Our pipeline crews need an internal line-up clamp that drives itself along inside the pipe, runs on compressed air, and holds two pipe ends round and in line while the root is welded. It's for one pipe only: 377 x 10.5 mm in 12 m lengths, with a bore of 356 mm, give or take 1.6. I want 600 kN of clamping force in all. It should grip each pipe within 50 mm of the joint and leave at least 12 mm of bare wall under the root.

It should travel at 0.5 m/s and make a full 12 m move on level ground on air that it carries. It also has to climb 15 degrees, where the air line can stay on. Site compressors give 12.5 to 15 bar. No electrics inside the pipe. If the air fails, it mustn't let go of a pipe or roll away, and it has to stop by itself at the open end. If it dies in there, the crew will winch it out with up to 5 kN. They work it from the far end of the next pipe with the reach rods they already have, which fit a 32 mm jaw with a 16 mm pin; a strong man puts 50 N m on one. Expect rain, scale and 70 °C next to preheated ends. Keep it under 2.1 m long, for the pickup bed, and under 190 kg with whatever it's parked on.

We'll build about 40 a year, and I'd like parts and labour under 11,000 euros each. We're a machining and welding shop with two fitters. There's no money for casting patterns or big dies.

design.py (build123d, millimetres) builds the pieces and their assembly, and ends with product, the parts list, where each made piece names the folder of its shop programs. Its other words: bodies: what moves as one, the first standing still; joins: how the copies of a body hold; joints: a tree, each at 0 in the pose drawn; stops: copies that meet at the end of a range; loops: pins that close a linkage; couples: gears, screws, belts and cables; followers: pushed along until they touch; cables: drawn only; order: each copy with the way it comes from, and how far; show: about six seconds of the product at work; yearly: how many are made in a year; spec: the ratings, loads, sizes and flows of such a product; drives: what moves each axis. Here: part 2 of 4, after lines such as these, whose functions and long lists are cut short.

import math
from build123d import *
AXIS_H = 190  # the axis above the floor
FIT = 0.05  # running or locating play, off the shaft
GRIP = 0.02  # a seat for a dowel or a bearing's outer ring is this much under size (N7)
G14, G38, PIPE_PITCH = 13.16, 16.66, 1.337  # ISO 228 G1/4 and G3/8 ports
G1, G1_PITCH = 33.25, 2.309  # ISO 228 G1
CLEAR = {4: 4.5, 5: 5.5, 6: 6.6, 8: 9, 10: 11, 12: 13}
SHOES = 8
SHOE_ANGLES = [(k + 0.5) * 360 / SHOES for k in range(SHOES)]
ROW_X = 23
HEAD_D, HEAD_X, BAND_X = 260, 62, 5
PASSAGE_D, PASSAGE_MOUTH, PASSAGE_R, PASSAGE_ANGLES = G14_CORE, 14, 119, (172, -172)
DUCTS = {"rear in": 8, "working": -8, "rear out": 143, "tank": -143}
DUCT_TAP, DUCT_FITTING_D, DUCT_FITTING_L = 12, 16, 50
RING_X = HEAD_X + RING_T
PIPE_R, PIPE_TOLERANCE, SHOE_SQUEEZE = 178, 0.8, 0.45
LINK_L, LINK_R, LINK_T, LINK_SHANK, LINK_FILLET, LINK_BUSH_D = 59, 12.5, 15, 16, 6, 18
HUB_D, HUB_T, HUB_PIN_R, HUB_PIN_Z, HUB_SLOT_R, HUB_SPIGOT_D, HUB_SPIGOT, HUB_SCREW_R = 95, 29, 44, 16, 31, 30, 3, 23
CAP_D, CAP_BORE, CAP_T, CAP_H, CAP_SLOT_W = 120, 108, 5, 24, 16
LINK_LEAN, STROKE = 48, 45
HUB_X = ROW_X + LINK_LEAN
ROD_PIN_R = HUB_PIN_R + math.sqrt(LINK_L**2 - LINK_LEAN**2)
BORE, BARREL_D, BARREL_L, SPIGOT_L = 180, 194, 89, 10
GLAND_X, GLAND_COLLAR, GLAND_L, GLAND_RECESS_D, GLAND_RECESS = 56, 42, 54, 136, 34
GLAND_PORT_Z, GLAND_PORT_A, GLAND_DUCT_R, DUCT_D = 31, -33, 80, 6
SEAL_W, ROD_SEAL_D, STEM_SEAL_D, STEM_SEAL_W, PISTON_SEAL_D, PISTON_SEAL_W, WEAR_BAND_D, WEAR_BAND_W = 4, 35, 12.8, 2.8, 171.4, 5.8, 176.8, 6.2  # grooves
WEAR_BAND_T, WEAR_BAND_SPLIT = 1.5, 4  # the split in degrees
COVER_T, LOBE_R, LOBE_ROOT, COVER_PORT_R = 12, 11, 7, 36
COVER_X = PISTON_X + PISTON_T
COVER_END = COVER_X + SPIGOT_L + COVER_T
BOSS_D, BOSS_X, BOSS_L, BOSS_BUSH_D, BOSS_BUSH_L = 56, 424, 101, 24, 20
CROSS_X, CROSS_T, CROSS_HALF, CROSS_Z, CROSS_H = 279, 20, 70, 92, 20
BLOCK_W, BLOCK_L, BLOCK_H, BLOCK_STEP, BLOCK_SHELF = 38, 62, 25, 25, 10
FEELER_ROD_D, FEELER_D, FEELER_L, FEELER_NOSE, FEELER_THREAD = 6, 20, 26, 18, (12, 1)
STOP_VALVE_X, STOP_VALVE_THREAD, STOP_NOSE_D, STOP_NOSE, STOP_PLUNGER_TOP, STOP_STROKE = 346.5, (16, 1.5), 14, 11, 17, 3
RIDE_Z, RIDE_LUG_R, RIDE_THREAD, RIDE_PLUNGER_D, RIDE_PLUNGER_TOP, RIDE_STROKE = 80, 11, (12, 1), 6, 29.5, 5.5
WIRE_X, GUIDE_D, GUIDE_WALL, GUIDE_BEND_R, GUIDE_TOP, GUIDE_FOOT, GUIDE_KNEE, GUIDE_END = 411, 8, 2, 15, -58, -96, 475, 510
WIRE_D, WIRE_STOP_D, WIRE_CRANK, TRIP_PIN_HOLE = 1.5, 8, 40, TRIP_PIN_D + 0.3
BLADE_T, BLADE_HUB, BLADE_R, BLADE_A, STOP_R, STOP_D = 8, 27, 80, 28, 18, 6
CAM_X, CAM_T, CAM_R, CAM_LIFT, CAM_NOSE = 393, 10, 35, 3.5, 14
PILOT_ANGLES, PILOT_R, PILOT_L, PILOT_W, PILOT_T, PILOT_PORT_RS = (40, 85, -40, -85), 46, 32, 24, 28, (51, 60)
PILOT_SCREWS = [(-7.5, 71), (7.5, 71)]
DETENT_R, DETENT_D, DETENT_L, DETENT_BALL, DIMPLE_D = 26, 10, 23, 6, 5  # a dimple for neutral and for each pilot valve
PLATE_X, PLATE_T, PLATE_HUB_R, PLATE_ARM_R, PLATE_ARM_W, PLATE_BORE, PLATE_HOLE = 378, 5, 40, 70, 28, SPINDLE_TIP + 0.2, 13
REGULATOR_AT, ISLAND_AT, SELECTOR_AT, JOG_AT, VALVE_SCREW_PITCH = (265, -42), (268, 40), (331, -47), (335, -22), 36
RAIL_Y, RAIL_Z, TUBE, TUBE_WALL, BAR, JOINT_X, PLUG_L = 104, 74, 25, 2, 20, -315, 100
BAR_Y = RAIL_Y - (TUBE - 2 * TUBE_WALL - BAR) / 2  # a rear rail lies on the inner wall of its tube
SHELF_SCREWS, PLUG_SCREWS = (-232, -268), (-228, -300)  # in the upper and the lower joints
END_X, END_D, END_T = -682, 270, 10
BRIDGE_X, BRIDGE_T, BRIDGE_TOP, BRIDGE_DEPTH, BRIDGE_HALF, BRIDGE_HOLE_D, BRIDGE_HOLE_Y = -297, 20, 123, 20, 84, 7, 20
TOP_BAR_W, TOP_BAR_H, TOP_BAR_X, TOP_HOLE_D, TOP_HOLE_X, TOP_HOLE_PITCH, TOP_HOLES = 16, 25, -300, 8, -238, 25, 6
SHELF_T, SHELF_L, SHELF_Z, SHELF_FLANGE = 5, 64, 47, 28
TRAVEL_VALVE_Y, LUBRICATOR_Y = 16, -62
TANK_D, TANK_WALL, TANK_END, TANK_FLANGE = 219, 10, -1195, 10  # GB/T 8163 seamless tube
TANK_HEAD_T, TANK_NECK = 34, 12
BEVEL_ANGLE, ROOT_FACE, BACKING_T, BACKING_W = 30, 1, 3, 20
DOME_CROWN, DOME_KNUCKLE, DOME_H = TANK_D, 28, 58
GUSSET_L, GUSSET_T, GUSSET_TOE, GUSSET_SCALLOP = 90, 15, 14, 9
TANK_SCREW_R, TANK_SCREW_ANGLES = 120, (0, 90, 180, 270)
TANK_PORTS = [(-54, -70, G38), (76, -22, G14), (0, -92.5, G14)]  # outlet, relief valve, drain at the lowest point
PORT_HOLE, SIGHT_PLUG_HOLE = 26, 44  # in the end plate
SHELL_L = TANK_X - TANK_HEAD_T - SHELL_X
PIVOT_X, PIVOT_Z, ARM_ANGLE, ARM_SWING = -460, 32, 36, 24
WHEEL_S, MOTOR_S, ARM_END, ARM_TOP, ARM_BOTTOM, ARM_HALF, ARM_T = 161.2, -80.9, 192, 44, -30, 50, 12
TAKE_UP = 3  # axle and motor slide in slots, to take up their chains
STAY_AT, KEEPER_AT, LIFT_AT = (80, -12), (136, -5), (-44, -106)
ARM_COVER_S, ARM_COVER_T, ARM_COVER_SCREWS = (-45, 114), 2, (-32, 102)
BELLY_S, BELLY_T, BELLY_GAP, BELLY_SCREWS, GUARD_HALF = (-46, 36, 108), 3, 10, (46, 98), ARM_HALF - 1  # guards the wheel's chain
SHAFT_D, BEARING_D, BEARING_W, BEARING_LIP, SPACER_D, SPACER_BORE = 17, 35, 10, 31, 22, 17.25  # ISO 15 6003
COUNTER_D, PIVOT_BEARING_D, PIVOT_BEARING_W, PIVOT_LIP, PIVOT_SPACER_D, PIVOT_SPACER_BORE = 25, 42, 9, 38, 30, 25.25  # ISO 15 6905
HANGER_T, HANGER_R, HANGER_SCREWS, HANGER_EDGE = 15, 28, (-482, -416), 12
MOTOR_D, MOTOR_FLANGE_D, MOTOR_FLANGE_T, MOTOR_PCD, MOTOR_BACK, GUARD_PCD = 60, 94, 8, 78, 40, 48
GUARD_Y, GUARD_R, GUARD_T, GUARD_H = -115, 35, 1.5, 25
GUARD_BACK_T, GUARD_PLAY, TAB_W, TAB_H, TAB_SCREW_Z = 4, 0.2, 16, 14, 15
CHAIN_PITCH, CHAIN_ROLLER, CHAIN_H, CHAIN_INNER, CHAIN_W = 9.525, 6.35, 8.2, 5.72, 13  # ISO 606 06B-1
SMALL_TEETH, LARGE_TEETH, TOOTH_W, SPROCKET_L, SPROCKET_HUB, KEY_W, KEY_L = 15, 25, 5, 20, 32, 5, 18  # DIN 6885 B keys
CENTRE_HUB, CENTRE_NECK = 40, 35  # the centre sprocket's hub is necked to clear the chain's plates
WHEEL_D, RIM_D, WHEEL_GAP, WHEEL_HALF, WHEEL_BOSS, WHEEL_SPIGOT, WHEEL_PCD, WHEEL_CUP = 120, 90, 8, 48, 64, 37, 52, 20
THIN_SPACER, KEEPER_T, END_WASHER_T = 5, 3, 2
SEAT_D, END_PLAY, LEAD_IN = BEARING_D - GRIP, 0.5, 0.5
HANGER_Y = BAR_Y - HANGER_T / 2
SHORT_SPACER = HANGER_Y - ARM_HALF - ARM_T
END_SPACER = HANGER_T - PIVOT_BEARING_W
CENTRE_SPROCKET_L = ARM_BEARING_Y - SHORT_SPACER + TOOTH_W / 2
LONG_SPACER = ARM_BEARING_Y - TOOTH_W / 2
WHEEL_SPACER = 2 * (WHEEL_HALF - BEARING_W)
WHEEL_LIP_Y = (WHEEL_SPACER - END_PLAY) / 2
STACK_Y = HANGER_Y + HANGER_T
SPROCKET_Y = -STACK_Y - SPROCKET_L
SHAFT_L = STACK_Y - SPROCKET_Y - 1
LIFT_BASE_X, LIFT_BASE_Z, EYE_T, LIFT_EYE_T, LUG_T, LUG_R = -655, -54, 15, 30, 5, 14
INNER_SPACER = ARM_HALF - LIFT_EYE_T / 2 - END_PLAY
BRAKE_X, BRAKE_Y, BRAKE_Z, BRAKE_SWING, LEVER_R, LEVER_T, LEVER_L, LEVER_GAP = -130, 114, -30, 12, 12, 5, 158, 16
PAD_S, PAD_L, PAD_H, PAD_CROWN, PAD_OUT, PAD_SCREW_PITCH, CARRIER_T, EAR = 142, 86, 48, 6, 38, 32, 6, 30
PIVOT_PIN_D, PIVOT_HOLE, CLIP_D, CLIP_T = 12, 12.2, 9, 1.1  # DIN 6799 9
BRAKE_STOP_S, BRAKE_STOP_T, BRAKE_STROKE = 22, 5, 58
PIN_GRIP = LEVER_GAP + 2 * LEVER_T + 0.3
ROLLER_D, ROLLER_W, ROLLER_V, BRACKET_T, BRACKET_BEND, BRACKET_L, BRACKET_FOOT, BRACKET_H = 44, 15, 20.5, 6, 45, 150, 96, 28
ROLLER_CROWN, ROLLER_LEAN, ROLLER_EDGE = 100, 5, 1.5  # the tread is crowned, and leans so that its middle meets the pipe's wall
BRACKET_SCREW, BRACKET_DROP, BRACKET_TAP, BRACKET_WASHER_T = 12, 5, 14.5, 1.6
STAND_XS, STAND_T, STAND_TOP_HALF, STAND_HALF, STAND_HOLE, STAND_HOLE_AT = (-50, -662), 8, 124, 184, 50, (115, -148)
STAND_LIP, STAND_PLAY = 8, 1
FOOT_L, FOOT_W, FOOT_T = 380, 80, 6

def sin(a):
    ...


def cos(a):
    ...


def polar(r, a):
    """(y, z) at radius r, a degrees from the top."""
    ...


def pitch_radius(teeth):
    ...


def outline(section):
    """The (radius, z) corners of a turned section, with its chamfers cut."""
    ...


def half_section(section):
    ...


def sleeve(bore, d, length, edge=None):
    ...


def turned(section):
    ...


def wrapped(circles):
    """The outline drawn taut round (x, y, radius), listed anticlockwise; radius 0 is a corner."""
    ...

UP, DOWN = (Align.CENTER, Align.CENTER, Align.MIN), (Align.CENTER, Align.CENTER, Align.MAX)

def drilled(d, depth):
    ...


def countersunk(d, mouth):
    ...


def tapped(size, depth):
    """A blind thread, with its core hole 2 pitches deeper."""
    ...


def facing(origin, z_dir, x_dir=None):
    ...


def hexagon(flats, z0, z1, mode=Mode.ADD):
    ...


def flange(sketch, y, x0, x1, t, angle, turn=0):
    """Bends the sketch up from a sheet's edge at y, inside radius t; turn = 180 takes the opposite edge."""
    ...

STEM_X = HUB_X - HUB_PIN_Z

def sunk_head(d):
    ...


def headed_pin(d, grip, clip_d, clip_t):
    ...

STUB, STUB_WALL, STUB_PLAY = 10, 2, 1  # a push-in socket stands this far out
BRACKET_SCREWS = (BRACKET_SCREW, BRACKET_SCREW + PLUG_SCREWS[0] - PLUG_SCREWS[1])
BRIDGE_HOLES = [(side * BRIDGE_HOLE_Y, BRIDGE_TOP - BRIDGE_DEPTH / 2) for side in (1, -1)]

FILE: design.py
def make_bridge():
    foot, inner = RAIL_Z + TUBE / 2, BRIDGE_TOP - BRIDGE_DEPTH
    half = [(RAIL_Y - 10, foot), (RAIL_Y + 8, foot), (RAIL_Y + 4, foot + 14), (BRIDGE_HALF, BRIDGE_TOP)]
    arch = [(RAIL_Y - 10, foot), (BRIDGE_HALF - 6, inner)]
    with BuildPart() as bridge:
        with BuildSketch():
            Polygon(*half, *[(-y, z) for y, z in half[::-1]], (-arch[1][0], inner), arch[1], align=None)
            with Locations(*BRIDGE_HOLES):
                Circle(BRIDGE_HOLE_D / 2, mode=Mode.SUBTRACT)
        extrude(amount=BRIDGE_T)
    return bridge.part


TOP_BAR_L = -RING_X - TOP_BAR_X
TOP_HOLE_XS = [TOP_HOLE_X - TOP_BAR_X + k * TOP_HOLE_PITCH for k in range(TOP_HOLES)]


def make_top_bar():
    with BuildPart() as bar:
        Box(TOP_BAR_L, TOP_BAR_W, TOP_BAR_H, align=(Align.MIN, Align.CENTER, Align.CENTER))
        with Locations(*[facing((x, TOP_BAR_W / 2, 0), (0, 1, 0)) for x in TOP_HOLE_XS]):
            drilled(TOP_HOLE_D, TOP_BAR_W)
    return bar.part


SHELF_X, SHELF_W = sum(SHELF_SCREWS) / 2, 2 * RAIL_Y - TUBE
SHELF_VALVE_SCREWS = [(side * VALVE_SCREW_PITCH / 2, y) for y in (TRAVEL_VALVE_Y, LUBRICATOR_Y) for side in (1, -1)]


def shelf_floor():
    with BuildSketch() as floor:
        Rectangle(SHELF_L, SHELF_W - 4 * SHELF_T)
        with Locations(*SHELF_VALVE_SCREWS):
            Circle(5 / 2, mode=Mode.SUBTRACT)
    return floor.sketch


def shelf_side():
    with BuildSketch() as side:
        Rectangle(SHELF_L, SHELF_FLANGE, align=(Align.CENTER, Align.MIN))
        fillet(side.vertices().group_by(Axis.Y)[-1], 5)
        with Locations(*[(x - SHELF_X, RAIL_Z - SHELF_Z - 2 * SHELF_T) for x in SHELF_SCREWS]):
            Circle(CLEAR[8] / 2, mode=Mode.SUBTRACT)
    return side.sketch


def make_valve_shelf():
    with BuildPart() as shelf:
        extrude(shelf_floor(), SHELF_T)
        for turn in (0, 180):
            flange(shelf_side(), SHELF_W / 2 - 2 * SHELF_T, -SHELF_L / 2, SHELF_L / 2, SHELF_T, 90, turn)
    return shelf.part


def make_end_plate():
    with BuildPart() as plate:
        with BuildSketch():
            Circle(END_D / 2)
            with Locations(*[polar(TANK_SCREW_R, a) for a in TANK_SCREW_ANGLES]):
                Circle(CLEAR[8] / 2, mode=Mode.SUBTRACT)
            with Locations(*[port[:2] for port in TANK_PORTS]):
                Circle(PORT_HOLE / 2, mode=Mode.SUBTRACT)
            Circle(SIGHT_PLUG_HOLE / 2, mode=Mode.SUBTRACT)
        extrude(amount=END_T)
    return plate.part


def make_lift_lug():
    with BuildPart() as lug:
        with BuildSketch():
            add(wrapped([(END_X - LIFT_BASE_X, -20, 0), (0, 0, LUG_R), (END_X - LIFT_BASE_X, 20, 0)]))
            Circle(PIVOT_HOLE / 2, mode=Mode.SUBTRACT)
        extrude(amount=LUG_T)
    return lug.part


TANK_BORE = TANK_D - 2 * TANK_WALL
ROOT_D, BEVEL = TANK_BORE + 2 * ROOT_FACE, round((TANK_WALL - ROOT_FACE) * math.tan(math.radians(BEVEL_ANGLE)), 1)
TANK_HEAD = [(G1, TANK_NECK), (TANK_BORE, TANK_NECK, 3), (TANK_BORE, 0), (ROOT_D, 0), (TANK_D, BEVEL), (TANK_D, TANK_HEAD_T - TANK_FLANGE), (END_D, TANK_HEAD_T - TANK_FLANGE, 0.5),
             (END_D, TANK_HEAD_T, 1.5), (G1, TANK_HEAD_T)]
TANK_SHELL = [(TANK_BORE, 0), (ROOT_D, 0), (TANK_D, BEVEL), (TANK_D, SHELL_L - BEVEL), (ROOT_D, SHELL_L), (TANK_BORE, SHELL_L)]


def make_tank_head():
    with BuildPart() as head:
        revolve(half_section(TANK_HEAD), Axis.Z)
        with Locations(*[(*polar(TANK_SCREW_R, a), TANK_HEAD_T) for a in TANK_SCREW_ANGLES]):
            drilled(8, TANK_FLANGE)
        for y, z, d in TANK_PORTS:
            with Locations((y, z, TANK_HEAD_T)):
                drilled(d, TANK_HEAD_T)
    return head.part


def make_tank_shell():
    return turned(TANK_SHELL)


def make_backing_ring():
    return turned(sleeve(TANK_BORE - 2 * BACKING_T, TANK_BORE, BACKING_W))


DOME_TURN = math.degrees(math.asin((TANK_D / 2 - DOME_KNUCKLE) / (DOME_CROWN - DOME_KNUCKLE)))
KNUCKLE_AT = (TANK_D / 2 - DOME_KNUCKLE, DOME_CROWN - (DOME_CROWN - DOME_KNUCKLE) * cos(DOME_TURN))


def make_tank_dome():
    with BuildPart() as dome:
        with BuildSketch(Plane.XZ):
            with BuildLine():
                for wall in (0, TANK_WALL):
                    CenterArc((0, DOME_CROWN), DOME_CROWN - wall, 270, DOME_TURN)
                    CenterArc(KNUCKLE_AT, DOME_KNUCKLE - wall, 270 + DOME_TURN, 90 - DOME_TURN)
                    Line((TANK_D / 2 - wall, KNUCKLE_AT[1]), (TANK_D / 2 - wall, DOME_H))
                Line((0, 0), (0, TANK_WALL))
                Line((TANK_BORE / 2, DOME_H), (TANK_D / 2, DOME_H))
            make_face()
        revolve(axis=Axis.Z)
        revolve(half_section([(ROOT_D, DOME_H), (TANK_D, DOME_H - BEVEL), (TANK_D, DOME_H)]), Axis.Z, mode=Mode.SUBTRACT)
    return dome.part


def make_tank_gusset():
    with BuildPart() as gusset:
        with BuildSketch():
            Polygon((0, 0), (0, (END_D - TANK_D) / 2 - 1), (-GUSSET_L, GUSSET_TOE), (-GUSSET_L, 0), align=None)
            with Locations((TANK_FLANGE - TANK_HEAD_T, 0)):  # bridges the girth seam
                Circle(GUSSET_SCALLOP, mode=Mode.SUBTRACT)
        extrude(amount=GUSSET_T)
    return gusset.part


# ---- Drive

MOTOR_SCREWS = [(MOTOR_S + y, z) for y, z in (polar(MOTOR_PCD / 2, 45 + 90 * k) for k in range(4))]
GUARD_SCREWS = [(MOTOR_S + y, z) for y, z in (polar(GUARD_PCD / 2, 45 + 90 * k) for k in range(4))]
CROSS_SHAFTS = [(WHEEL_S, 0), STAY_AT, LIFT_AT]
ARM_COVER_TAP, HANGER_TAP, SHAFT_TAP, END_TAP = 10, 12.5, 18, 14
HANGER_TOP = RAIL_Z - BAR / 2 - PIVOT_Z


PRESSED_SEAT, SLIDING_SEAT = (PIVOT_BEARING_D - GRIP, PIVOT_BEARING_W), (PIVOT_BEARING_D + GRIP, PIVOT_BEARING_W + END_PLAY)


def bearing_seat(d, depth):
    drilled(d, depth)
    countersunk(d, d + 2 * LEAD_IN)


def take_up(at, d, toward):
    """A hole that is drawn out along the arm."""
    return wrapped([(*at, d / 2), (at[0] + toward * TAKE_UP, at[1], d / 2)])


def arm_plate(near):
    """The bearing goes in from the outer face, toward a lip. The near plate carries the motor."""
    with BuildPart() as plate:
        with BuildSketch():
            front = ARM_COVER_S[0]
            add(wrapped([(front + 5, ARM_BOTTOM + 5, 5), (ARM_END - 25, ARM_BOTTOM + 25, 25), (ARM_END - 25, ARM_TOP - 25, 25), (front + 5, ARM_TOP - 5, 5)]))
            add(wrapped([(*LIFT_AT, 16), (30, -10, 10), (front + 10, -10, 10)]))
            if near:
                add(wrapped([(MOTOR_S, 0, MOTOR_FLANGE_D / 2), (front + 10, ARM_BOTTOM, 10), (front, ARM_TOP - 14, 10)]))
                add(take_up((MOTOR_S, 0), MOTOR_D, -1), mode=Mode.SUBTRACT)
                with Locations(*MOTOR_SCREWS):
                    Circle(3, mode=Mode.SUBTRACT)
            Circle(PIVOT_LIP / 2, mode=Mode.SUBTRACT)
            add(take_up(CROSS_SHAFTS[0], CLEAR[8], 1), mode=Mode.SUBTRACT)
            with Locations(*CROSS_SHAFTS[1:]):
                Circle(CLEAR[8] / 2, mode=Mode.SUBTRACT)
            with Locations(KEEPER_AT):
                Circle(4, mode=Mode.SUBTRACT)
        extrude(amount=ARM_T)
        with Locations(facing((0, 0, 0 if near else ARM_T), (0, 0, -1 if near else 1))):
            bearing_seat(*(PRESSED_SEAT if near else SLIDING_SEAT))
        with Locations(*[facing((s, ARM_TOP, ARM_T / 2), (0, 1, 0)) for s in ARM_COVER_SCREWS], *[facing((s, ARM_BOTTOM, ARM_T / 2), (0, -1, 0)) for s in BELLY_SCREWS]):
            tapped(5, ARM_COVER_TAP)
    return plate.part


def make_near_arm_plate():
    return arm_plate(True)


def make_far_arm_plate():
    return arm_plate(False)


def hanger(near):
    """The bearing goes in from the inner face, against a lip."""
    rear, front = PIVOT_X - HANGER_SCREWS[0] + HANGER_EDGE, PIVOT_X - HANGER_SCREWS[1] - HANGER_EDGE
    with BuildPart() as part:
        with BuildSketch():
            add(wrapped([(0, 0, HANGER_R), (rear - 5, 8, 5), (rear, HANGER_TOP, 0), (front, HANGER_TOP, 0), (front + 5, 14, 5)]))
            Circle(PIVOT_LIP / 2, mode=Mode.SUBTRACT)
        extrude(amount=HANGER_T)
        with Locations(facing((0, 0, HANGER_T if near else 0), (0, 0, 1 if near else -1))):
            bearing_seat(*PRESSED_SEAT)
        with Locations(*[facing((PIVOT_X - x, HANGER_TOP, HANGER_T / 2), (0, 1, 0)) for x in HANGER_SCREWS]):
            tapped(8, HANGER_TAP)
    return part.part


def make_near_hanger():
    return hanger(True)


def make_far_hanger():
    return hanger(False)


ARM_COVER_HOLES, BELLY_HOLES = [[(side * (ARM_HALF + ARM_T / 2), -s) for s in screws for side in (1, -1)] for screws in (ARM_COVER_SCREWS, BELLY_SCREWS)]


def arm_cover_top():
    with BuildSketch() as top:
        with Locations((0, -sum(ARM_COVER_S) / 2)):
            RectangleRounded(2 * (ARM_HALF + ARM_T), ARM_COVER_S[1] - ARM_COVER_S[0], 2)
        with Locations(*ARM_COVER_HOLES):
            Circle(CLEAR[5] / 2, mode=Mode.SUBTRACT)
    return top.sketch


def arm_cover_apron():
    """Shuts the arm's front end, down to the belly plate"""
    with BuildSketch() as apron:
        Rectangle(2 * GUARD_HALF, ARM_TOP - ARM_COVER_T - ARM_BOTTOM + BELLY_GAP + BELLY_T, align=(Align.CENTER, Align.MIN))
        fillet(apron.vertices().group_by(Axis.Y)[-1], 3)
    return apron.sketch


def make_arm_cover():
    with BuildPart() as cover:
        extrude(arm_cover_top(), ARM_COVER_T)
        flange(arm_cover_apron(), -ARM_COVER_S[0], -GUARD_HALF, GUARD_HALF, ARM_COVER_T, 90)
    return cover.part


def make_belly_plate():
    with BuildPart() as plate:
        with BuildSketch():
            for half, front in ((GUARD_HALF, BELLY_S[0]), (ARM_HALF + ARM_T, BELLY_S[1])):
                with Locations((0, -(front + BELLY_S[2]) / 2)):
                    RectangleRounded(2 * half, BELLY_S[2] - front, 3)
            with Locations(*BELLY_HOLES):
                Circle(CLEAR[5] / 2, mode=Mode.SUBTRACT)
        extrude(amount=BELLY_T)
    return plate.part


def make_axle_keeper():
    with BuildPart() as keeper:
        with BuildSketch():
            add(wrapped([(WHEEL_S, 0, 13), (KEEPER_AT[0] - TAKE_UP / 2, KEEPER_AT[1], 11)]))
            with Locations((WHEEL_S, 0)):
                Circle(CLEAR[8] / 2, mode=Mode.SUBTRACT)
            add(take_up(KEEPER_AT, CLEAR[8], -1), mode=Mode.SUBTRACT)
        extrude(amount=KEEPER_T)
    return keeper.part


KEY_DEPTH, KEYWAY_DEPTH = 3, 2.3
KEY_YS = (SPROCKET_Y + SPROCKET_L / 2, (CENTRE_SPROCKET_L - TOOTH_W) / 2)
SHAFT_Y = SPROCKET_Y + 0.5
KEYSEATS = [(d, y - SHAFT_Y) for d, y in zip((SHAFT_D, COUNTER_D), KEY_YS)]
COUNTER_STEPS = [side * (HANGER_Y + PIVOT_BEARING_W - 2 * END_PLAY) - SHAFT_Y for side in (-1, 1)]  # clear of the end spacers, which clamp the bearings
COUNTERSHAFT = [(0, 0), (SHAFT_D, 0, 0.5), (SHAFT_D, COUNTER_STEPS[0]), (COUNTER_D, COUNTER_STEPS[0], 0.5), (COUNTER_D, COUNTER_STEPS[1], 0.5), (SHAFT_D, COUNTER_STEPS[1]),
                (SHAFT_D, SHAFT_L, 0.5), (0, SHAFT_L)]
CROSS_SHAFT = [(0, 0), (SHAFT_D, 0, 0.5), (SHAFT_D, 2 * ARM_HALF, 0.5), (0, 2 * ARM_HALF)]
SPACERS = {"thin": (SPACER_BORE, SPACER_D, THIN_SPACER), "inner": (SPACER_BORE, SPACER_D, INNER_SPACER), "wheel": (SPACER_BORE, SPACER_D, WHEEL_SPACER),
           "short": (PIVOT_SPACER_BORE, PIVOT_SPACER_D, SHORT_SPACER), "long": (PIVOT_SPACER_BORE, PIVOT_SPACER_D, LONG_SPACER), "end": (SPACER_BORE, PIVOT_SPACER_D, END_SPACER)}


def keyseat(d, z):
    with BuildSketch(Plane.YZ.offset(d / 2 - KEY_DEPTH)) as seat:
        with Locations((0, z)):
            SlotCenterToCenter(KEY_L, KEY_W, rotation=90)
    return seat.sketch


def make_countershaft():
    with BuildPart() as shaft:
        revolve(half_section(COUNTERSHAFT), Axis.Z)
        for d, z in KEYSEATS:
            extrude(keyseat(d, z), KEY_W, mode=Mode.SUBTRACT)
        with Locations(facing((0, 0, 0), (0, 0, -1)), (0, 0, SHAFT_L)):
            tapped(6, END_TAP)
    return shaft.part


def make_cross_shaft():
    with BuildPart() as shaft:
        revolve(half_section(CROSS_SHAFT), Axis.Z)
        with Locations(facing((0, 0, 0), (0, 0, -1)), (0, 0, 2 * ARM_HALF)):
            tapped(8, SHAFT_TAP)
    return shaft.part


def spacer_section(kind):
    return sleeve(*SPACERS[kind], 0.3)


def make_thin_spacer():
    return turned(spacer_section("thin"))


def make_short_spacer():
    return turned(spacer_section("short"))


def make_inner_spacer():
    return turned(spacer_section("inner"))


def make_long_spacer():
    return turned(spacer_section("long"))


def make_end_spacer():
    return turned(spacer_section("end"))


def make_wheel_spacer():
    return turned(spacer_section("wheel"))


def tip_radius(teeth):
    return round(pitch_radius(teeth) + 1.8, 1)


def tooth_gap():
    seat, flare = CHAIN_ROLLER / 2 + 0.1, 22
    return wrapped([(0, 0, seat), (5, 0, seat + 5 * sin(flare))])


def toothed(teeth):
    """A sprocket's outline, with a roller seat on +x."""
    with BuildSketch() as wheel:
        Circle(tip_radius(teeth))
        with PolarLocations(pitch_radius(teeth), teeth):
            add(tooth_gap(), mode=Mode.SUBTRACT)
    return wheel.sketch


SPROCKET = [(SHAFT_D, 0, 0.3), (2 * tip_radius(SMALL_TEETH), 0), (2 * tip_radius(SMALL_TEETH), TOOTH_W), (SPROCKET_HUB, TOOTH_W), (SPROCKET_HUB, SPROCKET_L, 0.5), (SHAFT_D, SPROCKET_L, 0.3)]
NECK_END = WHEEL_GAP + TOOTH_W / 2
CENTRE_SPROCKET = [(COUNTER_D, 0, 0.3), *SPROCKET[1:3], (CENTRE_NECK, TOOTH_W), (CENTRE_NECK, NECK_END), (CENTRE_HUB, NECK_END), (CENTRE_HUB, CENTRE_SPROCKET_L, 0.5),
                   (COUNTER_D, CENTRE_SPROCKET_L, 0.3)]


def keyed_sprocket(section, bore, length):
    with BuildPart() as sprocket:
        revolve(half_section(section), Axis.Z)
        with BuildSketch():
            Circle(SPROCKET_HUB)
            add(toothed(SMALL_TEETH), mode=Mode.SUBTRACT)
        extrude(amount=TOOTH_W, mode=Mode.SUBTRACT)
        Box(bore / 2 + KEYWAY_DEPTH, KEY_W, length, align=(Align.MIN, Align.CENTER, Align.MIN), mode=Mode.SUBTRACT)
    return sprocket.part


def make_sprocket():
    return keyed_sprocket(SPROCKET, SHAFT_D, SPROCKET_L)


def make_centre_sprocket():
    return keyed_sprocket(CENTRE_SPROCKET, COUNTER_D, CENTRE_SPROCKET_L)


def make_wheel_sprocket():
    with BuildPart() as sprocket:
        with BuildSketch():
            add(toothed(LARGE_TEETH))
            Circle(WHEEL_SPIGOT / 2, mode=Mode.SUBTRACT)
            with PolarLocations(WHEEL_PCD / 2, 4):
                Circle(CLEAR[6] / 2, mode=Mode.SUBTRACT)
        extrude(amount=TOOTH_W)
    return sprocket.part


WHEEL_HUB = [(BEARING_LIP, 0.3), (WHEEL_SPIGOT - 0.2, 0.3, 0.3), (WHEEL_SPIGOT - 0.2, TOOTH_W / 2), (WHEEL_BOSS, TOOTH_W / 2, 0.5), (WHEEL_BOSS, WHEEL_GAP), (RIM_D, WHEEL_GAP),
             (RIM_D, WHEEL_HALF), (SEAT_D, WHEEL_HALF, 0.5), (SEAT_D, WHEEL_LIP_Y), (BEARING_LIP, WHEEL_LIP_Y)]
WHEEL_TAP, WHEEL_CUP_D = 18, 11


def make_wheel_hub():
    with BuildPart() as hub:
        revolve(half_section(WHEEL_HUB), Axis.Z)
        with Locations(*[(side * WHEEL_PCD / 2, 0, WHEEL_HALF) for side in (1, -1)]):
            drilled(WHEEL_CUP_D, WHEEL_CUP)
            drilled(CLEAR[6], WHEEL_HALF)
        with Locations(*[facing((0, side * WHEEL_PCD / 2, TOOTH_W / 2), (0, 0, -1)) for side in (1, -1)]):
            tapped(6, WHEEL_TAP)
    return hub.part


def make_tread():
    with BuildPart() as tread:
        with BuildSketch(Plane.XZ) as profile:
            with BuildLine():
                Polyline((WHEEL_D / 2, WHEEL_GAP), (RIM_D / 2, WHEEL_GAP), (RIM_D / 2, WHEEL_HALF), (WHEEL_D / 2 - 5, WHEEL_HALF))
                TangentArc((WHEEL_D / 2, WHEEL_GAP), (WHEEL_D / 2 - 5, WHEEL_HALF), tangent=(0, 1))  # follows the pipe's crown
            make_face()
            fillet(profile.vertices().sort_by(Axis.X)[-2:], 4)
        revolve(axis=Axis.Z)
    return tread.part


GUARD_CENTRES = [(side * MOTOR_S / 2, 0) for side in (1, -1)]
GUARD_BACK_HOLES = [(s - MOTOR_S / 2, t) for s, t in GUARD_SCREWS]
GUARD_BACK_R = GUARD_R - GUARD_T - GUARD_PLAY
TAB_Y = GUARD_BACK_R - 2 * GUARD_BACK_T


def guard_plan(r):
    return wrapped([(*at, r) for at in GUARD_CENTRES])


def guard_floor():
    with BuildSketch() as floor:
        add(guard_plan(GUARD_BACK_R))
        with Locations(GUARD_CENTRES[0]):
            Circle(SPROCKET_HUB / 2 + 1.5, mode=Mode.SUBTRACT)
        add(take_up(GUARD_CENTRES[1], SPROCKET_HUB + 3, 1), mode=Mode.SUBTRACT)
        with Locations(*GUARD_BACK_HOLES):
            Circle(CLEAR[5] / 2, mode=Mode.SUBTRACT)
        with GridLocations(0, 2 * GUARD_BACK_R, 1, 2):
            Rectangle(TAB_W, 4 * GUARD_BACK_T, mode=Mode.SUBTRACT)
        with GridLocations(TAB_W + GUARD_BACK_T, 2 * GUARD_BACK_R, 2, 2):  # bend reliefs
            Rectangle(GUARD_BACK_T, 6 * GUARD_BACK_T, mode=Mode.SUBTRACT)
    return floor.sketch


def guard_tab():
    with BuildSketch() as tab:
        Rectangle(TAB_W, TAB_H, align=(Align.CENTER, Align.MIN))
        fillet(tab.vertices().group_by(Axis.Y)[-1], 3)
        with Locations((0, TAB_SCREW_Z - 2 * GUARD_BACK_T)):
            Circle(2, mode=Mode.SUBTRACT)
    return tab.sketch


def make_guard_back():
    with BuildPart() as back:
        extrude(guard_floor(), GUARD_BACK_T)
        for turn in (0, 180):
            flange(guard_tab(), TAB_Y, -TAB_W / 2, TAB_W / 2, GUARD_BACK_T, 90, turn)
        with Locations(*[(*at, GUARD_BACK_T) for at in GUARD_BACK_HOLES]):
            countersunk(CLEAR[5], sunk_head(5))
    return back.part


def make_guard_band():
    with BuildPart() as band:
        with BuildSketch():
            add(guard_plan(GUARD_R))
            add(guard_plan(GUARD_R - GUARD_T), mode=Mode.SUBTRACT)
        extrude(amount=GUARD_H)
        with Locations(facing((0, GUARD_R, TAB_SCREW_Z), (0, 1, 0))):
            drilled(CLEAR[4], 2 * GUARD_R)
    return band.part


def make_guard_face():
    with BuildPart() as face:
        extrude(guard_plan(GUARD_R - 0.5), GUARD_T)
    return face.part


# ---- Brake, rollers and stands

PAD_SCREWS = [(PAD_S + side * PAD_SCREW_PITCH / 2, 0) for side in (1, -1)]
PAD_BACK = LEVER_R + 1 + CARRIER_T
TONGUE_L = PAD_SCREW_PITCH + 2 * LEVER_R
PIVOT_PIN = headed_pin(PIVOT_PIN_D, PIN_GRIP, CLIP_D, CLIP_T)


def make_brake_block():
    with BuildPart() as block:
        with BuildSketch():
            add(wrapped([(-BRAKE_STOP_S, BRAKE_STOP_T, LEVER_R - BRAKE_STOP_T), (0, 0, LEVER_R), (-RING_X - BRAKE_X, -LEVER_R, 0), (-RING_X - BRAKE_X, LEVER_R, 0)]))
            Circle(PIVOT_HOLE / 2, mode=Mode.SUBTRACT)
            with Locations((-BRAKE_STOP_S, BRAKE_STOP_T)):
                Circle((STOP_D - GRIP) / 2, mode=Mode.SUBTRACT)
        extrude(amount=EYE_T)
    return block.part


def make_brake_lever():
    with BuildPart() as lever:
        with BuildSketch():
            add(wrapped([(0, 0, LEVER_R), (LEVER_L, 0, LEVER_R)]))
            add(wrapped([(PAD_S - 24, 0, LEVER_R - 2), (LEVER_L, 0, LEVER_R - 2), (PAD_S, EAR, LEVER_R)]))
            with Locations((0, 0), (PAD_S, EAR)):
                Circle(PIVOT_HOLE / 2, mode=Mode.SUBTRACT)
            with Locations(*PAD_SCREWS):
                Circle(CLEAR[8] / 2, mode=Mode.SUBTRACT)
            add(wrapped([(BRAKE_STOP_S, BRAKE_STOP_T + 0.5, STOP_D / 2 + 0.5), (BRAKE_STOP_S - 6, LEVER_R + 8, STOP_D)]), mode=Mode.SUBTRACT)  # rests on the stop pin
        extrude(amount=LEVER_T)
    return lever.part


def make_pad_carrier():
    with BuildPart() as carrier:
        with Locations((0, 0, PAD_BACK)):
            Box(PAD_L, PAD_H, CARRIER_T, align=DOWN)
            Box(TONGUE_L, LEVER_GAP, PAD_BACK + LEVER_R, align=DOWN)
        with Locations(*[facing((s - PAD_S, LEVER_GAP / 2, 0), (0, 1, 0)) for s, _ in PAD_SCREWS]):
            drilled(CLEAR[8], LEVER_GAP)
    return carrier.part


def make_brake_pad():
    """Crowned along the pipe so that it seats at any swing, and sloped across it like the wall."""
    with BuildPart() as pad:
        for side in (-1, 1):
            top = PAD_OUT - PAD_BACK + side * PAD_H / 2 * -BRAKE_Z / PIPE_R
            with BuildSketch(Plane.XZ.offset(-side * PAD_H / 2)):
                with BuildLine():
                    Polyline((PAD_L / 2 - 1, top - PAD_CROWN), (PAD_L / 2, 0), (-PAD_L / 2, 0), (1 - PAD_L / 2, top - PAD_CROWN))
                    ThreePointArc((1 - PAD_L / 2, top - PAD_CROWN), (0, top), (PAD_L / 2 - 1, top - PAD_CROWN))
                make_face()
        loft(ruled=True)
    return pad.part


def make_pivot_pin():
    return turned(PIVOT_PIN)


CROWN_AT = (ROLLER_D / 2 - ROLLER_CROWN * cos(ROLLER_LEAN), ROLLER_W / 2 - ROLLER_CROWN * sin(ROLLER_LEAN))

CROWN_ENDS = [(2 * (CROWN_AT[0] + math.sqrt(ROLLER_CROWN**2 - (z - CROWN_AT[1]) ** 2)), z) for z in (ROLLER_EDGE, ROLLER_W - ROLLER_EDGE)]
ROLLER = [CROWN_ENDS[1], (CROWN_ENDS[1][0] - 2 * ROLLER_EDGE, ROLLER_W), (SEAT_D, ROLLER_W, 0.5), (SEAT_D, THIN_SPACER - 1), (BEARING_LIP, THIN_SPACER - 1), (BEARING_LIP, 0),
          (CROWN_ENDS[0][0] - 2 * ROLLER_EDGE, 0), CROWN_ENDS[0]]
STUD_L = THIN_SPACER + BEARING_W
ROLLER_STUD = [(8, 0.3, 0.5), (SHAFT_D, 0.3, 0.5), (SHAFT_D, STUD_L), (SPACER_D, STUD_L), (SPACER_D, STUD_L + 3, 0.5), (8, STUD_L + 3, 0.5)]


def make_roller():
    corners = outline(ROLLER)
    with BuildPart() as roller:
        with BuildSketch(Plane.XZ):
            with BuildLine():
                Polyline(*corners)
                ThreePointArc(corners[-1], (ROLLER_D / 2, ROLLER_W / 2), corners[0])
            make_face()
        revolve(axis=Axis.Z)
    return roller.part


def make_roller_stud():
    return turned(ROLLER_STUD)


def bracket_foot(hand):
    with BuildSketch() as foot:
        with Locations((hand * BRACKET_FOOT / 2, 0)):
            Rectangle(BRACKET_FOOT, BRACKET_H, align=(Align.CENTER, Align.MAX))
        fillet(foot.vertices().group_by(Axis.Y)[0], 4)
        with Locations((hand * BRACKET_FOOT / 2, -BRACKET_H)):  # clears the brake cylinder
            SlotOverall(BRACKET_FOOT / 2, 12, mode=Mode.SUBTRACT)
        with Locations(*[(hand * s, 1 - TUBE / 2 - BRACKET_DROP) for s in BRACKET_SCREWS]):  # slots set the axis about 1 below the pipe's, so that the shoes lift the rollers clear
            SlotCenterToCenter(4, CLEAR[8], rotation=90, mode=Mode.SUBTRACT)
    return foot.sketch


def bracket_web(hand):
    corners = [(0, 0, 0), (hand * BRACKET_FOOT, 0, 0), (hand * BRACKET_L, ROLLER_V, 12), (hand * 4, 14, 4)]
    with BuildSketch() as web:
        add(wrapped(corners[::hand]))
        with Locations((hand * BRACKET_L, ROLLER_V)):
            Circle(CLEAR[8] / 2, mode=Mode.SUBTRACT)
    return web.sketch


def roller_bracket(hand):
    with BuildPart() as bracket:
        extrude(bracket_foot(hand), BRACKET_T)
        flange(bracket_web(hand), 0, *sorted((0, hand * BRACKET_FOOT)), BRACKET_T, BRACKET_BEND)
    return bracket.part


def make_right_bracket():
    return roller_bracket(1)


def make_left_bracket():
    return roller_bracket(-1)


def make_stand_web():
    """The head lies in the arc of one stand, the lower rails on the ledges of the other, between two lips."""
    ledge, bottom, lip = -RAIL_Z - BAR / 2, FOOT_T - AXIS_H, BAR_Y + BAR / 2 + STAND_PLAY
    half = [(STAND_HALF, bottom), (STAND_HALF, bottom + 12), (STAND_TOP_HALF, ledge + STAND_LIP), (lip + 2, ledge + STAND_LIP), (lip, ledge + STAND_LIP - 2), (lip, ledge)]
    with BuildPart() as web:
        with BuildSketch():
            Polygon(*half, *[(-y, z) for y, z in half[::-1]], align=None)
            Circle(HEAD_D / 2, mode=Mode.SUBTRACT)
            with Locations(*[(side * STAND_HOLE_AT[0], STAND_HOLE_AT[1]) for side in (1, -1)]):
                Circle(STAND_HOLE / 2, mode=Mode.SUBTRACT)
            with Locations((0, (bottom - HEAD_D / 2) / 2 - 2)):
                SlotOverall(120, 28, mode=Mode.SUBTRACT)
        extrude(amount=STAND_T)
    return web.part


def make_stand_foot():
    with BuildPart() as foot:
        with BuildSketch():
            RectangleRounded(FOOT_W, FOOT_L, 3)
        extrude(amount=FOOT_T)
    return foot.part


# ---- Bought parts
# Valves, motor and small cylinders are drawn as plain envelopes with their ports and mountings

def cap_screw(d, length):
    head = {4: 7, 5: 8.5, 6: 10, 8: 13, 12: 18}[d]
    with BuildPart() as screw:
        revolve(half_section([(0, -length), (d, -length, 0.12 * min(d, 5)), (d, 0), (head, 0), (head, d, 0.09 * d), (0, d)]), Axis.Z)
        hexagon({4: 3, 5: 4, 6: 5, 8: 6, 12: 10}[d], 0.45 * d, d, Mode.SUBTRACT)
    return screw.part


def button_screw(d, length):
    head, high = {4: 7.6, 5: 9.5, 6: 10.5, 8: 14, 10: 17.5}[d], 0.55 * d
    with BuildPart() as screw:
        revolve(half_section([(0, -length), (d, -length, 0.6), (d, 0), (head, 0), (head, 0.15 * high), (0.85 * head, 0.55 * high), (0.5 * head, high), (0, high)]), Axis.Z)
        hexagon(0.6 * d, 0.4 * high, high, Mode.SUBTRACT)
    return screw.part


def sunk_screw(d, length):
    with BuildPart() as screw:
        revolve(half_section([(0, -length), (d, -length, 0.5), (d, (d - sunk_head(d)) / 2), (sunk_head(d), 0), (0, 0)]), Axis.Z)
        hexagon(0.6 * d, -0.4 * d, 0, Mode.SUBTRACT)
    return screw.part


def set_screw(d, length):
    with BuildPart() as screw:
        revolve(half_section([(0, -length), (d, -length, 0.6), (d, 0, 0.5), (0, 0)]), Axis.Z)
        hexagon(d / 2, -d / 2, 0, Mode.SUBTRACT)
    return screw.part


def hex_bolt(d, length, flats, high):
    with BuildPart() as bolt:
        revolve(half_section([(0, -length), (d, -length, 0.6), (d, 0), (0, 0)]), Axis.Z)
        hexagon(flats, 0, high)
    return bolt.part


def nut(d, flats, high, collar=0):
    with BuildPart() as part:
        hexagon(flats, 0, high)
        Cylinder(0.47 * flats, high + collar, align=UP)
        Cylinder(d / 2, high + collar, align=UP, mode=Mode.SUBTRACT)
    return part.part


def dowel(d, length):
    return turned([(0, 0), (d, 0, d / 10), (d, length, d / 10), (0, length)])


def o_ring(bore, cord):
    with BuildPart() as ring:
        Torus((bore + cord) / 2, cord / 2)
    return ring.part


def wear_band():
    with BuildPart() as band:
        revolve(half_section(sleeve(WEAR_BAND_D, WEAR_BAND_D + 2 * WEAR_BAND_T - FIT, 6)), Axis.Z, 360 - WEAR_BAND_SPLIT)
    return band.part


def e_clip(bore, d, t):
    with BuildPart() as clip:
        with BuildSketch():
            Circle(d / 2)
            Circle(bore / 2, mode=Mode.SUBTRACT)
            Rectangle(d, 0.85 * bore, align=(Align.MIN, Align.CENTER), mode=Mode.SUBTRACT)
        extrude(amount=t)
    return clip.part


def key():
    with BuildPart() as part:
        with Locations((SHAFT_D / 2 - KEY_DEPTH, 0)):
            Box(KEY_W, KEY_W, KEY_L, align=(Align.MIN, Align.CENTER, Align.CENTER))
    return part.part


def wire_stop():
    """Swivels in the blade's crank; the wire is swaged into it behind the blade."""
    return turned([(0, WIRE_X - 3 - BOSS_X), (WIRE_STOP_D, WIRE_X - 3 - BOSS_X, 0.5), (WIRE_STOP_D, 0), (WIRE_STOP_D + 4, 0), (WIRE_STOP_D + 4, 2, 0.5), (0, 2)])


def chain(near_teeth, far_teeth, centres, shift):
    """A closed roller chain round the origin and (centres, 0); the first roller lies shift pitches from -x."""
    r0, r1 = pitch_radius(near_teeth), pitch_radius(far_teeth)
    wrap = math.degrees(math.acos((r1 - r0) / centres))
    first, last = wrap * near_teeth / 360, (180 - wrap) * far_teeth / 360
    half = round(first + last + centres * sin(wrap) / CHAIN_PITCH)
    start, end = Vector(-r0 * cos(wrap), r0 * sin(wrap)), Vector(centres - r1 * cos(wrap), r1 * sin(wrap))
    rollers = []
    for k in range(half + (not shift)):
        k += shift
        if k <= first:
            p = Vector(-r0 * cos(k * 360 / near_teeth), r0 * sin(k * 360 / near_teeth))
        elif k >= half - last:
            p = Vector(centres + r1 * cos((half - k) * 360 / far_teeth), r1 * sin((half - k) * 360 / far_teeth))
        else:
            p = start + (end - start) * ((k - first) / (half - last - first))
        rollers += [(p.X, p.Y)] + [(p.X, -p.Y)] * (p.Y > 0.01)
    with BuildPart() as part:
        with BuildSketch():
            add(wrapped([(0, 0, r0 + CHAIN_H / 2), (centres, 0, r1 + CHAIN_H / 2)]))
            add(wrapped([(0, 0, r0 - CHAIN_H / 2), (centres, 0, r1 - CHAIN_H / 2)]), mode=Mode.SUBTRACT)
        extrude(amount=CHAIN_W / 2 - 1, both=True)
        Box(4 * centres, 4 * r1, CHAIN_INNER, mode=Mode.SUBTRACT)
        with Locations(*rollers):
            Cylinder(CHAIN_ROLLER / 2, CHAIN_W)
    return part.part


def stubs(*ports):
    """(point, direction, tube diameter) of each push-in socket."""
    for at, way, d in ports:
        with Locations(facing(at, way)):
            Cylinder(d / 2 + STUB_WALL, STUB, align=UP)
            Cylinder(d / 2 - 1, STUB, align=UP, mode=Mode.SUBTRACT)


MOTOR_PORTS = [((0, side * 14, MOTOR_BACK), (0, 0, 1), 8) for side in (1, -1)]
MOTOR_FLANGE_Y = -ARM_HALF - ARM_T


def motor_body():
    with BuildPart() as motor:
        revolve(half_section([(SPROCKET_HUB + 3, GUARD_Y), (MOTOR_D - 1, GUARD_Y, 0.5), (MOTOR_D - 1, MOTOR_FLANGE_Y - MOTOR_FLANGE_T), (MOTOR_FLANGE_D, MOTOR_FLANGE_Y - MOTOR_FLANGE_T, 1),
                              (MOTOR_FLANGE_D, MOTOR_FLANGE_Y), (MOTOR_D - 2 * FIT, MOTOR_FLANGE_Y), (MOTOR_D - 2 * FIT, -ARM_HALF + 2), (MOTOR_D - 2, -ARM_HALF + 3), (MOTOR_D - 2, MOTOR_BACK, 2),
                              (0, MOTOR_BACK), (0, MOTOR_FLANGE_Y), (SPACER_D + 0.1, MOTOR_FLANGE_Y), (SPACER_D + 0.1, 2 - STACK_Y), (SPROCKET_HUB + 3, 2 - STACK_Y)]), Axis.Z)
        with BuildSketch(Plane.XY.offset(MOTOR_FLANGE_Y)):
            add([take_up((s - MOTOR_S, t), CLEAR[6], 1) for s, t in MOTOR_SCREWS])
        extrude(amount=-MOTOR_FLANGE_T, mode=Mode.SUBTRACT)
        with Locations(*[facing((s - MOTOR_S, t, GUARD_Y), (0, 0, -1)) for s, t in GUARD_SCREWS]):
            drilled(5, 12)
        stubs(*MOTOR_PORTS)
    return motor.part


def motor_shaft():
    with BuildPart() as shaft:
        revolve(half_section([(0, SHAFT_Y), (SHAFT_D, SHAFT_Y, 0.5), (SHAFT_D, -STACK_Y), (SPACER_D, -STACK_Y), (SPACER_D, MOTOR_FLANGE_Y - 0.1), (0, MOTOR_FLANGE_Y - 0.1)]), Axis.Z)
        extrude(keyseat(SHAFT_D, KEY_YS[0]), KEY_W, mode=Mode.SUBTRACT)
        with Locations(facing((0, 0, SHAFT_Y), (0, 0, -1))):
            drilled(6, END_TAP)
    return shaft.part


def eye(x, bore, r, t, toward):
    """An eye about z at x, with its shank toward the cylinder."""
    with BuildSketch() as sketch:
        with Locations((x + toward * r / 2, 0)):
            SlotCenterToCenter(r, 2 * r)
        with Locations((x, 0)):
            Circle(bore / 2, mode=Mode.SUBTRACT)
    extrude(sketch.sketch, t / 2, both=True)


CYLINDER_ROD, CYLINDER_BACK, LIFT_BODY, BRAKE_BODY, LIFT_SQUARE, BRAKE_D = 20, 22, 106, 118, 76, 88
LIFT_PORTS = [((CYLINDER_BACK + LIFT_BODY, 24, side * 24), (1, 0, 0), 8) for side in (1, -1)]  # raise, lower
BRAKE_PORT = ((CYLINDER_BACK + BRAKE_BODY - 16, 1 - BRAKE_D / 2, 0), (0, -1, 0), 8)


def cylinder_barrel(length, ports, square):
    with BuildPart() as barrel:
        with BuildSketch(Plane.YZ.offset(CYLINDER_BACK)):
            RectangleRounded(LIFT_SQUARE, LIFT_SQUARE, 8) if square else Circle(BRAKE_D / 2)
        extrude(amount=length)
        chamfer(barrel.edges().group_by(Axis.X)[0], 2 if square else 16)
        eye(0, PIVOT_HOLE, LEVER_R, EYE_T, 1)
        with Locations(facing((CYLINDER_BACK + length, 0, 0), (1, 0, 0))):
            drilled(CYLINDER_ROD + 0.1, length - 12)
        if not square:  # the brake's quick-exhaust valve, beside its port
            with Locations(facing(Vector(BRAKE_PORT[0]) + (-20, 2, 0), BRAKE_PORT[1])):
                Cylinder(11, 16, align=UP)
        stubs(*ports)
    return barrel.part


def cylinder_rod(centres, bore, r, t):
    with BuildPart() as rod:
        with BuildSketch(Plane.YZ.offset(CYLINDER_BACK + 13)):
            Circle(CYLINDER_ROD / 2)
        extrude(amount=centres - r - 4 - CYLINDER_BACK - 13)
        eye(centres, bore, r, t, -1)
    return rod.part


PLUNGER_D = 10
PILOT_AXIS = CAM_X + CAM_T / 2 - PLATE_X
PILOT_PORTS = {name: ((0, r, 0), (0, 0, -1), 4) for name, r in zip(("in", "out"), PILOT_PORT_RS)}


def pilot_body():
    with BuildPart() as valve:
        with Locations((0, PILOT_R, 0)):
            Box(PILOT_W, PILOT_L, PILOT_T, align=(Align.CENTER, Align.MIN, Align.MIN))
        with Locations(*[(*at, PILOT_T) for at in PILOT_SCREWS]):
            drilled(CLEAR[4], PILOT_T)
        with Locations(facing((0, PILOT_R, PILOT_AXIS), (0, -1, 0))):
            drilled(PLUNGER_D + 0.1, 20)
        stubs(*PILOT_PORTS.values())
    return valve.part


def plunger(length, d=PLUNGER_D):
    with BuildPart() as part:
        with Locations((0, 0, d / 2)):
            Sphere(d / 2)
            Cylinder(d / 2, length - d / 2, align=UP)
    return part.part


STOP_PORTS = {name: ((*polar(6.5, a), -26), (0, 0, -1), 4) for name, a in (("in", -60), ("reset", 60), ("out", 180))}


def stop_valve_body():
    with BuildPart() as valve:
        hexagon(24, -26, 0)
        Cylinder(STOP_VALVE_THREAD[0] / 2, BLOCK_SHELF, align=UP)
        Cylinder(STOP_NOSE_D / 2, STOP_NOSE, align=UP)
        with Locations((0, 0, STOP_NOSE)):
            drilled(PLUNGER_D + 0.1, 24)
        stubs(*STOP_PORTS.values())
    return valve.part


RIDE_PORTS = {name: ((y, 0, -24), (0, 0, -1), 4) for name, y in (("in", -4.5), ("out", 4.5))}


def ride_valve_body():
    with BuildPart() as valve:
        hexagon(19, -24, 0)
        Cylinder(RIDE_THREAD[0] / 2, CROSS_T, align=UP)
        with Locations((0, 0, CROSS_T)):
            drilled(RIDE_PLUNGER_D + 0.1, 24)
        stubs(*RIDE_PORTS.values())
    return valve.part


FEELER_PORT = ((0, 2 - FEELER_D / 2, 6 - FEELER_L), (0, -1, 0), 4)


def feeler_cylinder():
    with BuildPart() as cylinder:
        Cylinder(FEELER_D / 2, FEELER_L, align=DOWN)
        hexagon(FEELER_D + 1, -5, 0)
        Cylinder(FEELER_THREAD[0] / 2, FEELER_NOSE, align=UP)
        with Locations((0, 0, FEELER_NOSE)):
            drilled(FEELER_ROD_D + 0.1, FEELER_NOSE + FEELER_L / 2)
        stubs(FEELER_PORT)
    return cylinder.part


DETENT_GAP = 0.5  # between the plunger's body and the cam
DETENT_STAND = DETENT_BALL / 2 / sin(45) - DIMPLE_D / 2  # from the cam's face to the centre of the seated ball


def detent_body():
    with BuildPart() as body:
        revolve(half_section([(0, -DETENT_L), (DETENT_D, -DETENT_L, 0.6), (DETENT_D, 0, 0.8), (0, 0)]), Axis.Z)
        drilled(DETENT_BALL + 0.1, DETENT_L / 2)
        hexagon(DETENT_D / 2, -DETENT_L, 4 - DETENT_L, Mode.SUBTRACT)
    return body.part


def ball(d):
    with BuildPart() as part:
        Sphere(d / 2)
    return part.part


def valve_screw_holes():
    with Locations(*[facing((side * VALVE_SCREW_PITCH / 2, 0, 0), (0, 0, -1)) for side in (1, -1)]):
        drilled(5, 12)


TEE_AT, TEE_W = (41, 4, 44), 20
REGULATOR_PORTS = {"inlet": ((TEE_AT[0], TEE_AT[1] - TEE_W / 2, TEE_AT[2]), (0, -1, 0), 10), "tank": ((0, -11, 0), (0, 0, -1), 10), "outlet": ((0, 11, 0), (0, 0, -1), 10)}
GAUGE_SEAT = (*TEE_AT[:2], TEE_AT[2] + TEE_W / 2)


def regulator():
    with BuildPart() as part:
        with BuildSketch():
            RectangleRounded(50, 50, 6)
        extrude(amount=56)
        revolve(half_section([(0, 56), (44, 56), (34, 78), (38, 78), (38, 98, 3), (0, 98)]), Axis.Z)
        with Locations(facing((0, -25, 32), (0, -1, 0))):  # gauge for the working rail
            Cylinder(20, 18, align=UP)
        with Locations(TEE_AT):  # the inlet tee, which is at the tank's pressure
            Box(2 * (TEE_AT[0] - 25), TEE_W, TEE_W)
        with Locations(GAUGE_SEAT):
            drilled(G14, 12)
        valve_screw_holes()
        stubs(*REGULATOR_PORTS.values())
    return part.part


ISLAND_H, DUMP_AT = 48, (28, 14)
ISLAND_FRONT = [["both out air", "both out", "rear only", "rear only air"], ["reset", "run", "both in", "both in air"], [None, "selector air", "travel", "travel air"]]
ISLAND_PORTS = {
    **{name: ((x, y, 0), (0, 0, -1), d) for name, x, y, d in (("supply", 0, -7, 10), ("rear out", 0, 14, 8), ("rescue", 30, 14, 8), ("jog air", 30, -14, 4), ("rear release", -30, -14, 4))},
    **{name: ((x, y, ISLAND_H), (0, 0, 1), 8) for name, x, y in (("front out", 0, 16), ("rear in", -28, 16), ("working", -28, -16), ("front in", 0, -16))},
    **{name: ((40, 18 - 12 * k, 38 - 14 * j), (1, 0, 0), 4) for j, row in enumerate(ISLAND_FRONT) for k, name in enumerate(row) if name},
    "front release": ((-28, -28, 20), (0, -1, 0), 4)}


def valve_island():
    with BuildPart() as island:
        Box(80, 56, ISLAND_H, align=UP)
        chamfer(island.edges().filter_by(Axis.X).group_by(Axis.Z)[-1], 2)
        with Locations((*DUMP_AT, ISLAND_H)):
            drilled(G14, 12)
        valve_screw_holes()
        stubs(*ISLAND_PORTS.values())
    return island.part


SELECTOR_L, SELECTOR_W, SELECTOR_H = 72, 36, 30
SELECTOR_PORTS = {**{name: ((x, SELECTOR_W / 2, 20), (0, 1, 0), 4) for name, x in (("feeler", -18), ("ahead", -4), ("air", 10), ("run", 24))},
                  **{name: ((-31, y, 0), (0, 0, -1), 4) for name, y in (("astern", 9), ("lower", 0), ("pressure", -9))}}


def selector():
    with BuildPart() as block:
        Box(SELECTOR_L, SELECTOR_W, SELECTOR_H, align=UP)
        chamfer(block.edges().filter_by(Axis.X).group_by(Axis.Z)[-1], 2)
        with Locations(facing((0, -SELECTOR_W / 2, SELECTOR_H / 2), (0, -1, 0), (1, 0, 0))), GridLocations(26, 0, 3, 1):  # knobs: ahead or astern, wheel up or down, motor pressure
            Cylinder(8, 18, align=UP)
        valve_screw_holes()
        stubs(*SELECTOR_PORTS.values())
    return block.part


def dump_valve():
    with BuildPart() as valve:
        Cylinder(G14 / 2, 9, align=DOWN)
        hexagon(19, 0, 36)
        with Locations((0, 0, 36)):
            Cylinder(4, 6, align=UP)
        with Locations((0, 0, 42)):
            Box(26, 10, 5, align=UP)
    return valve.part


JOG_H = 24
JOG_PORTS = {name: ((-26, y, JOG_H / 2), (-1, 0, 0), 4) for name, y in (("air", -10), ("creep ahead", -1), ("creep astern", 8))}


def jog_valve():
    with BuildPart() as valve:
        Box(52, 30, JOG_H, align=UP)
        chamfer(valve.edges().filter_by(Axis.X).group_by(Axis.Z)[-1], 2)
        with Locations(facing((0, 15, JOG_H / 2), (0, 1, 0))):  # hand lever
            Cone(10, 5, 10, align=UP)
            Cylinder(3, 28, align=UP)
            with Locations((0, 0, 28)):
                Sphere(7)
        valve_screw_holes()
        stubs(*JOG_PORTS.values())
    return valve.part


TRAVEL_PILOTS = ("creep astern", "creep ahead", "pressure", "pilot lower", "pilot astern", "pilot ahead")
TRAVEL_PORTS = {**{name: ((24, 7 * k - 2, 10 + 12 * (k % 2)), (1, 0, 0), 4) for k, name in enumerate(TRAVEL_PILOTS)},
                **{name: ((-24, y, z), (-1, 0, 0), 8) for name, y, z in (("supply", -28, 42), ("brake", -28, 10), ("lower", -10, 10), ("raise", 10, 10), ("astern", 28, 10), ("ahead", 28, 32))}}
SHELF_VALVE_H, LUBRICATOR_NOSE = 49, 108
LUBRICATOR_PORTS = [((24, 0, 42), (1, 0, 0), 8), ((-LUBRICATOR_NOSE, 0, 42), (-1, 0, 0), 8)]
SHELF_VALVE_SEAT = 15


def screw_wells():
    with Locations(*[(side * VALVE_SCREW_PITCH / 2, 0, SHELF_VALVE_H) for side in (1, -1)]):
        drilled(9.5, SHELF_VALVE_H - SHELF_VALVE_SEAT)
        drilled(CLEAR[5], SHELF_VALVE_H)


def travel_valve():
    with BuildPart() as valve:
        Box(48, 76, SHELF_VALVE_H, align=UP)
        chamfer(valve.edges().filter_by(Axis.X).group_by(Axis.Z)[-1], 3)
        screw_wells()
        stubs(*TRAVEL_PORTS.values())
    return valve.part


def lubricator():
    with BuildPart() as part:
        Box(48, 30, SHELF_VALVE_H, align=UP)
        chamfer(part.edges().filter_by(Axis.X).group_by(Axis.Z)[-1], 3)
        screw_wells()
        with Locations(facing((-24, 0, 42), (-1, 0, 0))):  # outlet nipple with check valve
            Cylinder(7, LUBRICATOR_NOSE - 24, align=UP)
        stubs(*LUBRICATOR_PORTS)
    return part.part


def fitting(thread, neck, flats, high, top, top_h, bore=0):
    """A screw-in part; its thread points to -z."""
    with BuildPart() as part:
        Cylinder(thread / 2, 9, align=DOWN)
        Cylinder(thread / 2, neck + high, align=UP)
        hexagon(flats, neck, neck + high)
        with Locations((0, 0, neck + high)):
            Cylinder(top / 2, top_h, align=UP)
        if bore:
            Hole(bore / 2)
    return part.part


ELBOW_PORT = ((7, 0, 14), (1, 0, 0), 8)


CHECK_PORT = ((0, -7, 12), (0, -1, 0), 4)


def elbow(check=False):
    """check: with a non-return valve in its cap, which air at the side socket opens, or the bleed button opposite."""
    with BuildPart() as part:
        Cylinder(G14 / 2, 9, align=DOWN)
        Cylinder(G14 / 2, 7, align=UP)
        with Locations((0, 0, 7)):
            Box(14, 14, 14, align=UP)
        stubs(ELBOW_PORT)
        if check:
            hexagon(14, 21, 29)
            stubs(CHECK_PORT)
            with Locations(facing((0, 7, CHECK_PORT[0][2]), (0, 1, 0))):
                Cylinder(4, 8, align=UP)
        with Locations((0, 0, 17), facing(*ELBOW_PORT[:2])):
            drilled(6, 10)
        Cylinder(3, 20, mode=Mode.SUBTRACT)
    return part.part


def duct_port(d):
    return (0, 0, DUCT_FITTING_L), (0, 0, 1), d


def duct_fitting(d):
    """A long round connector, driven by a hexagon key in its bore."""
    with BuildPart() as part:
        revolve(half_section([(0, -9), (G14, -9, 0.8), (G14, 0), (DUCT_FITTING_D, 0), (DUCT_FITTING_D, DUCT_FITTING_L, 0.8), (6, DUCT_FITTING_L), (6, 1), (0, 1)]), Axis.Z)
        hexagon(5, -9, 1, Mode.SUBTRACT)
        stubs(duct_port(d))
    return part.part


SIGHT_PLUG_L = 16


def sight_plug():
    with BuildPart() as plug:
        revolve(half_section([(0, -SIGHT_PLUG_L), (G1, -SIGHT_PLUG_L, 1.2), (G1, 0), (39, 0), (39, 5, 0.5), (0, 5)]), Axis.Z)
        hexagon(17, -4, 5, Mode.SUBTRACT)
    return plug.part


def bulkhead(thread, below, flats, top, top_h):
    with BuildPart() as part:
        Cylinder(thread / 2, below, align=DOWN)
        hexagon(flats, 0, 6)
        with Locations((0, 0, 6)):
            Cylinder(top / 2, top_h, align=UP)
    return part.part


# ---- Where everything sits

X, Y, Z = (1, 0, 0), (0, 1, 0), (0, 0, 1)
FLIP = Rot(180, 0, 0)
CENTRE = Pos(0, 0, AXIS_H) * Rot(0, 0, -90)  # the nose points to -y
ROWS = [CENTRE, CENTRE * Rot(0, 0, 180)]  # front, rear; also the far and the near side
SIDES = (1, -1)


def along(x, y=0, z=0):
    return facing((x, y, z), X, Y)


def radial(a):
    return Rot(-a, 0, 0)


def point(place, x=0, y=0, z=0):
    return list((place * Pos(x, y, z)).position)


def way(place, x, y, z):
    return [round(v, 9) for v in (place * Pos(x, y, z)).position - place.position]


AHEAD, ASTERN, FAR, NEAR, ABOVE, BELOW = [way(CENTRE, *(side * Vector(axis))) for axis in (X, Y, Z) for side in SIDES]
SPOKES = [row * radial(a) for row in ROWS for a in SHOE_ANGLES]
RIBS = SPOKES[:SHOES]
LINKS = [s * facing(((ROW_X + HUB_X) / 2, -LINK_T / 2, (HUB_PIN_R + ROD_PIN_R) / 2), Y, (-LINK_LEAN, 0, ROD_PIN_R - HUB_PIN_R)) for s in SPOKES]
CAPS = [row * along(STEM_X + HUB_T + CAP_T) for row in ROWS]
COVERS = [row * along(COVER_X) for row in ROWS]
ELBOWS = [row * radial(GLAND_PORT_A) * Pos(GLAND_X + GLAND_PORT_Z, 0, BARREL_D / 2) for row in ROWS]
COVER_ELBOWS = [row * facing((COVER_END, 0, COVER_PORT_R), X, toward) for row, toward in zip(ROWS, (Y, (0, 0, -1)))]
DUCT_ENDS = {name: [CENTRE * facing((end * HEAD_X, *polar(PASSAGE_R, a)), (end, 0, 0)) for end in SIDES] for name, a in DUCTS.items()}
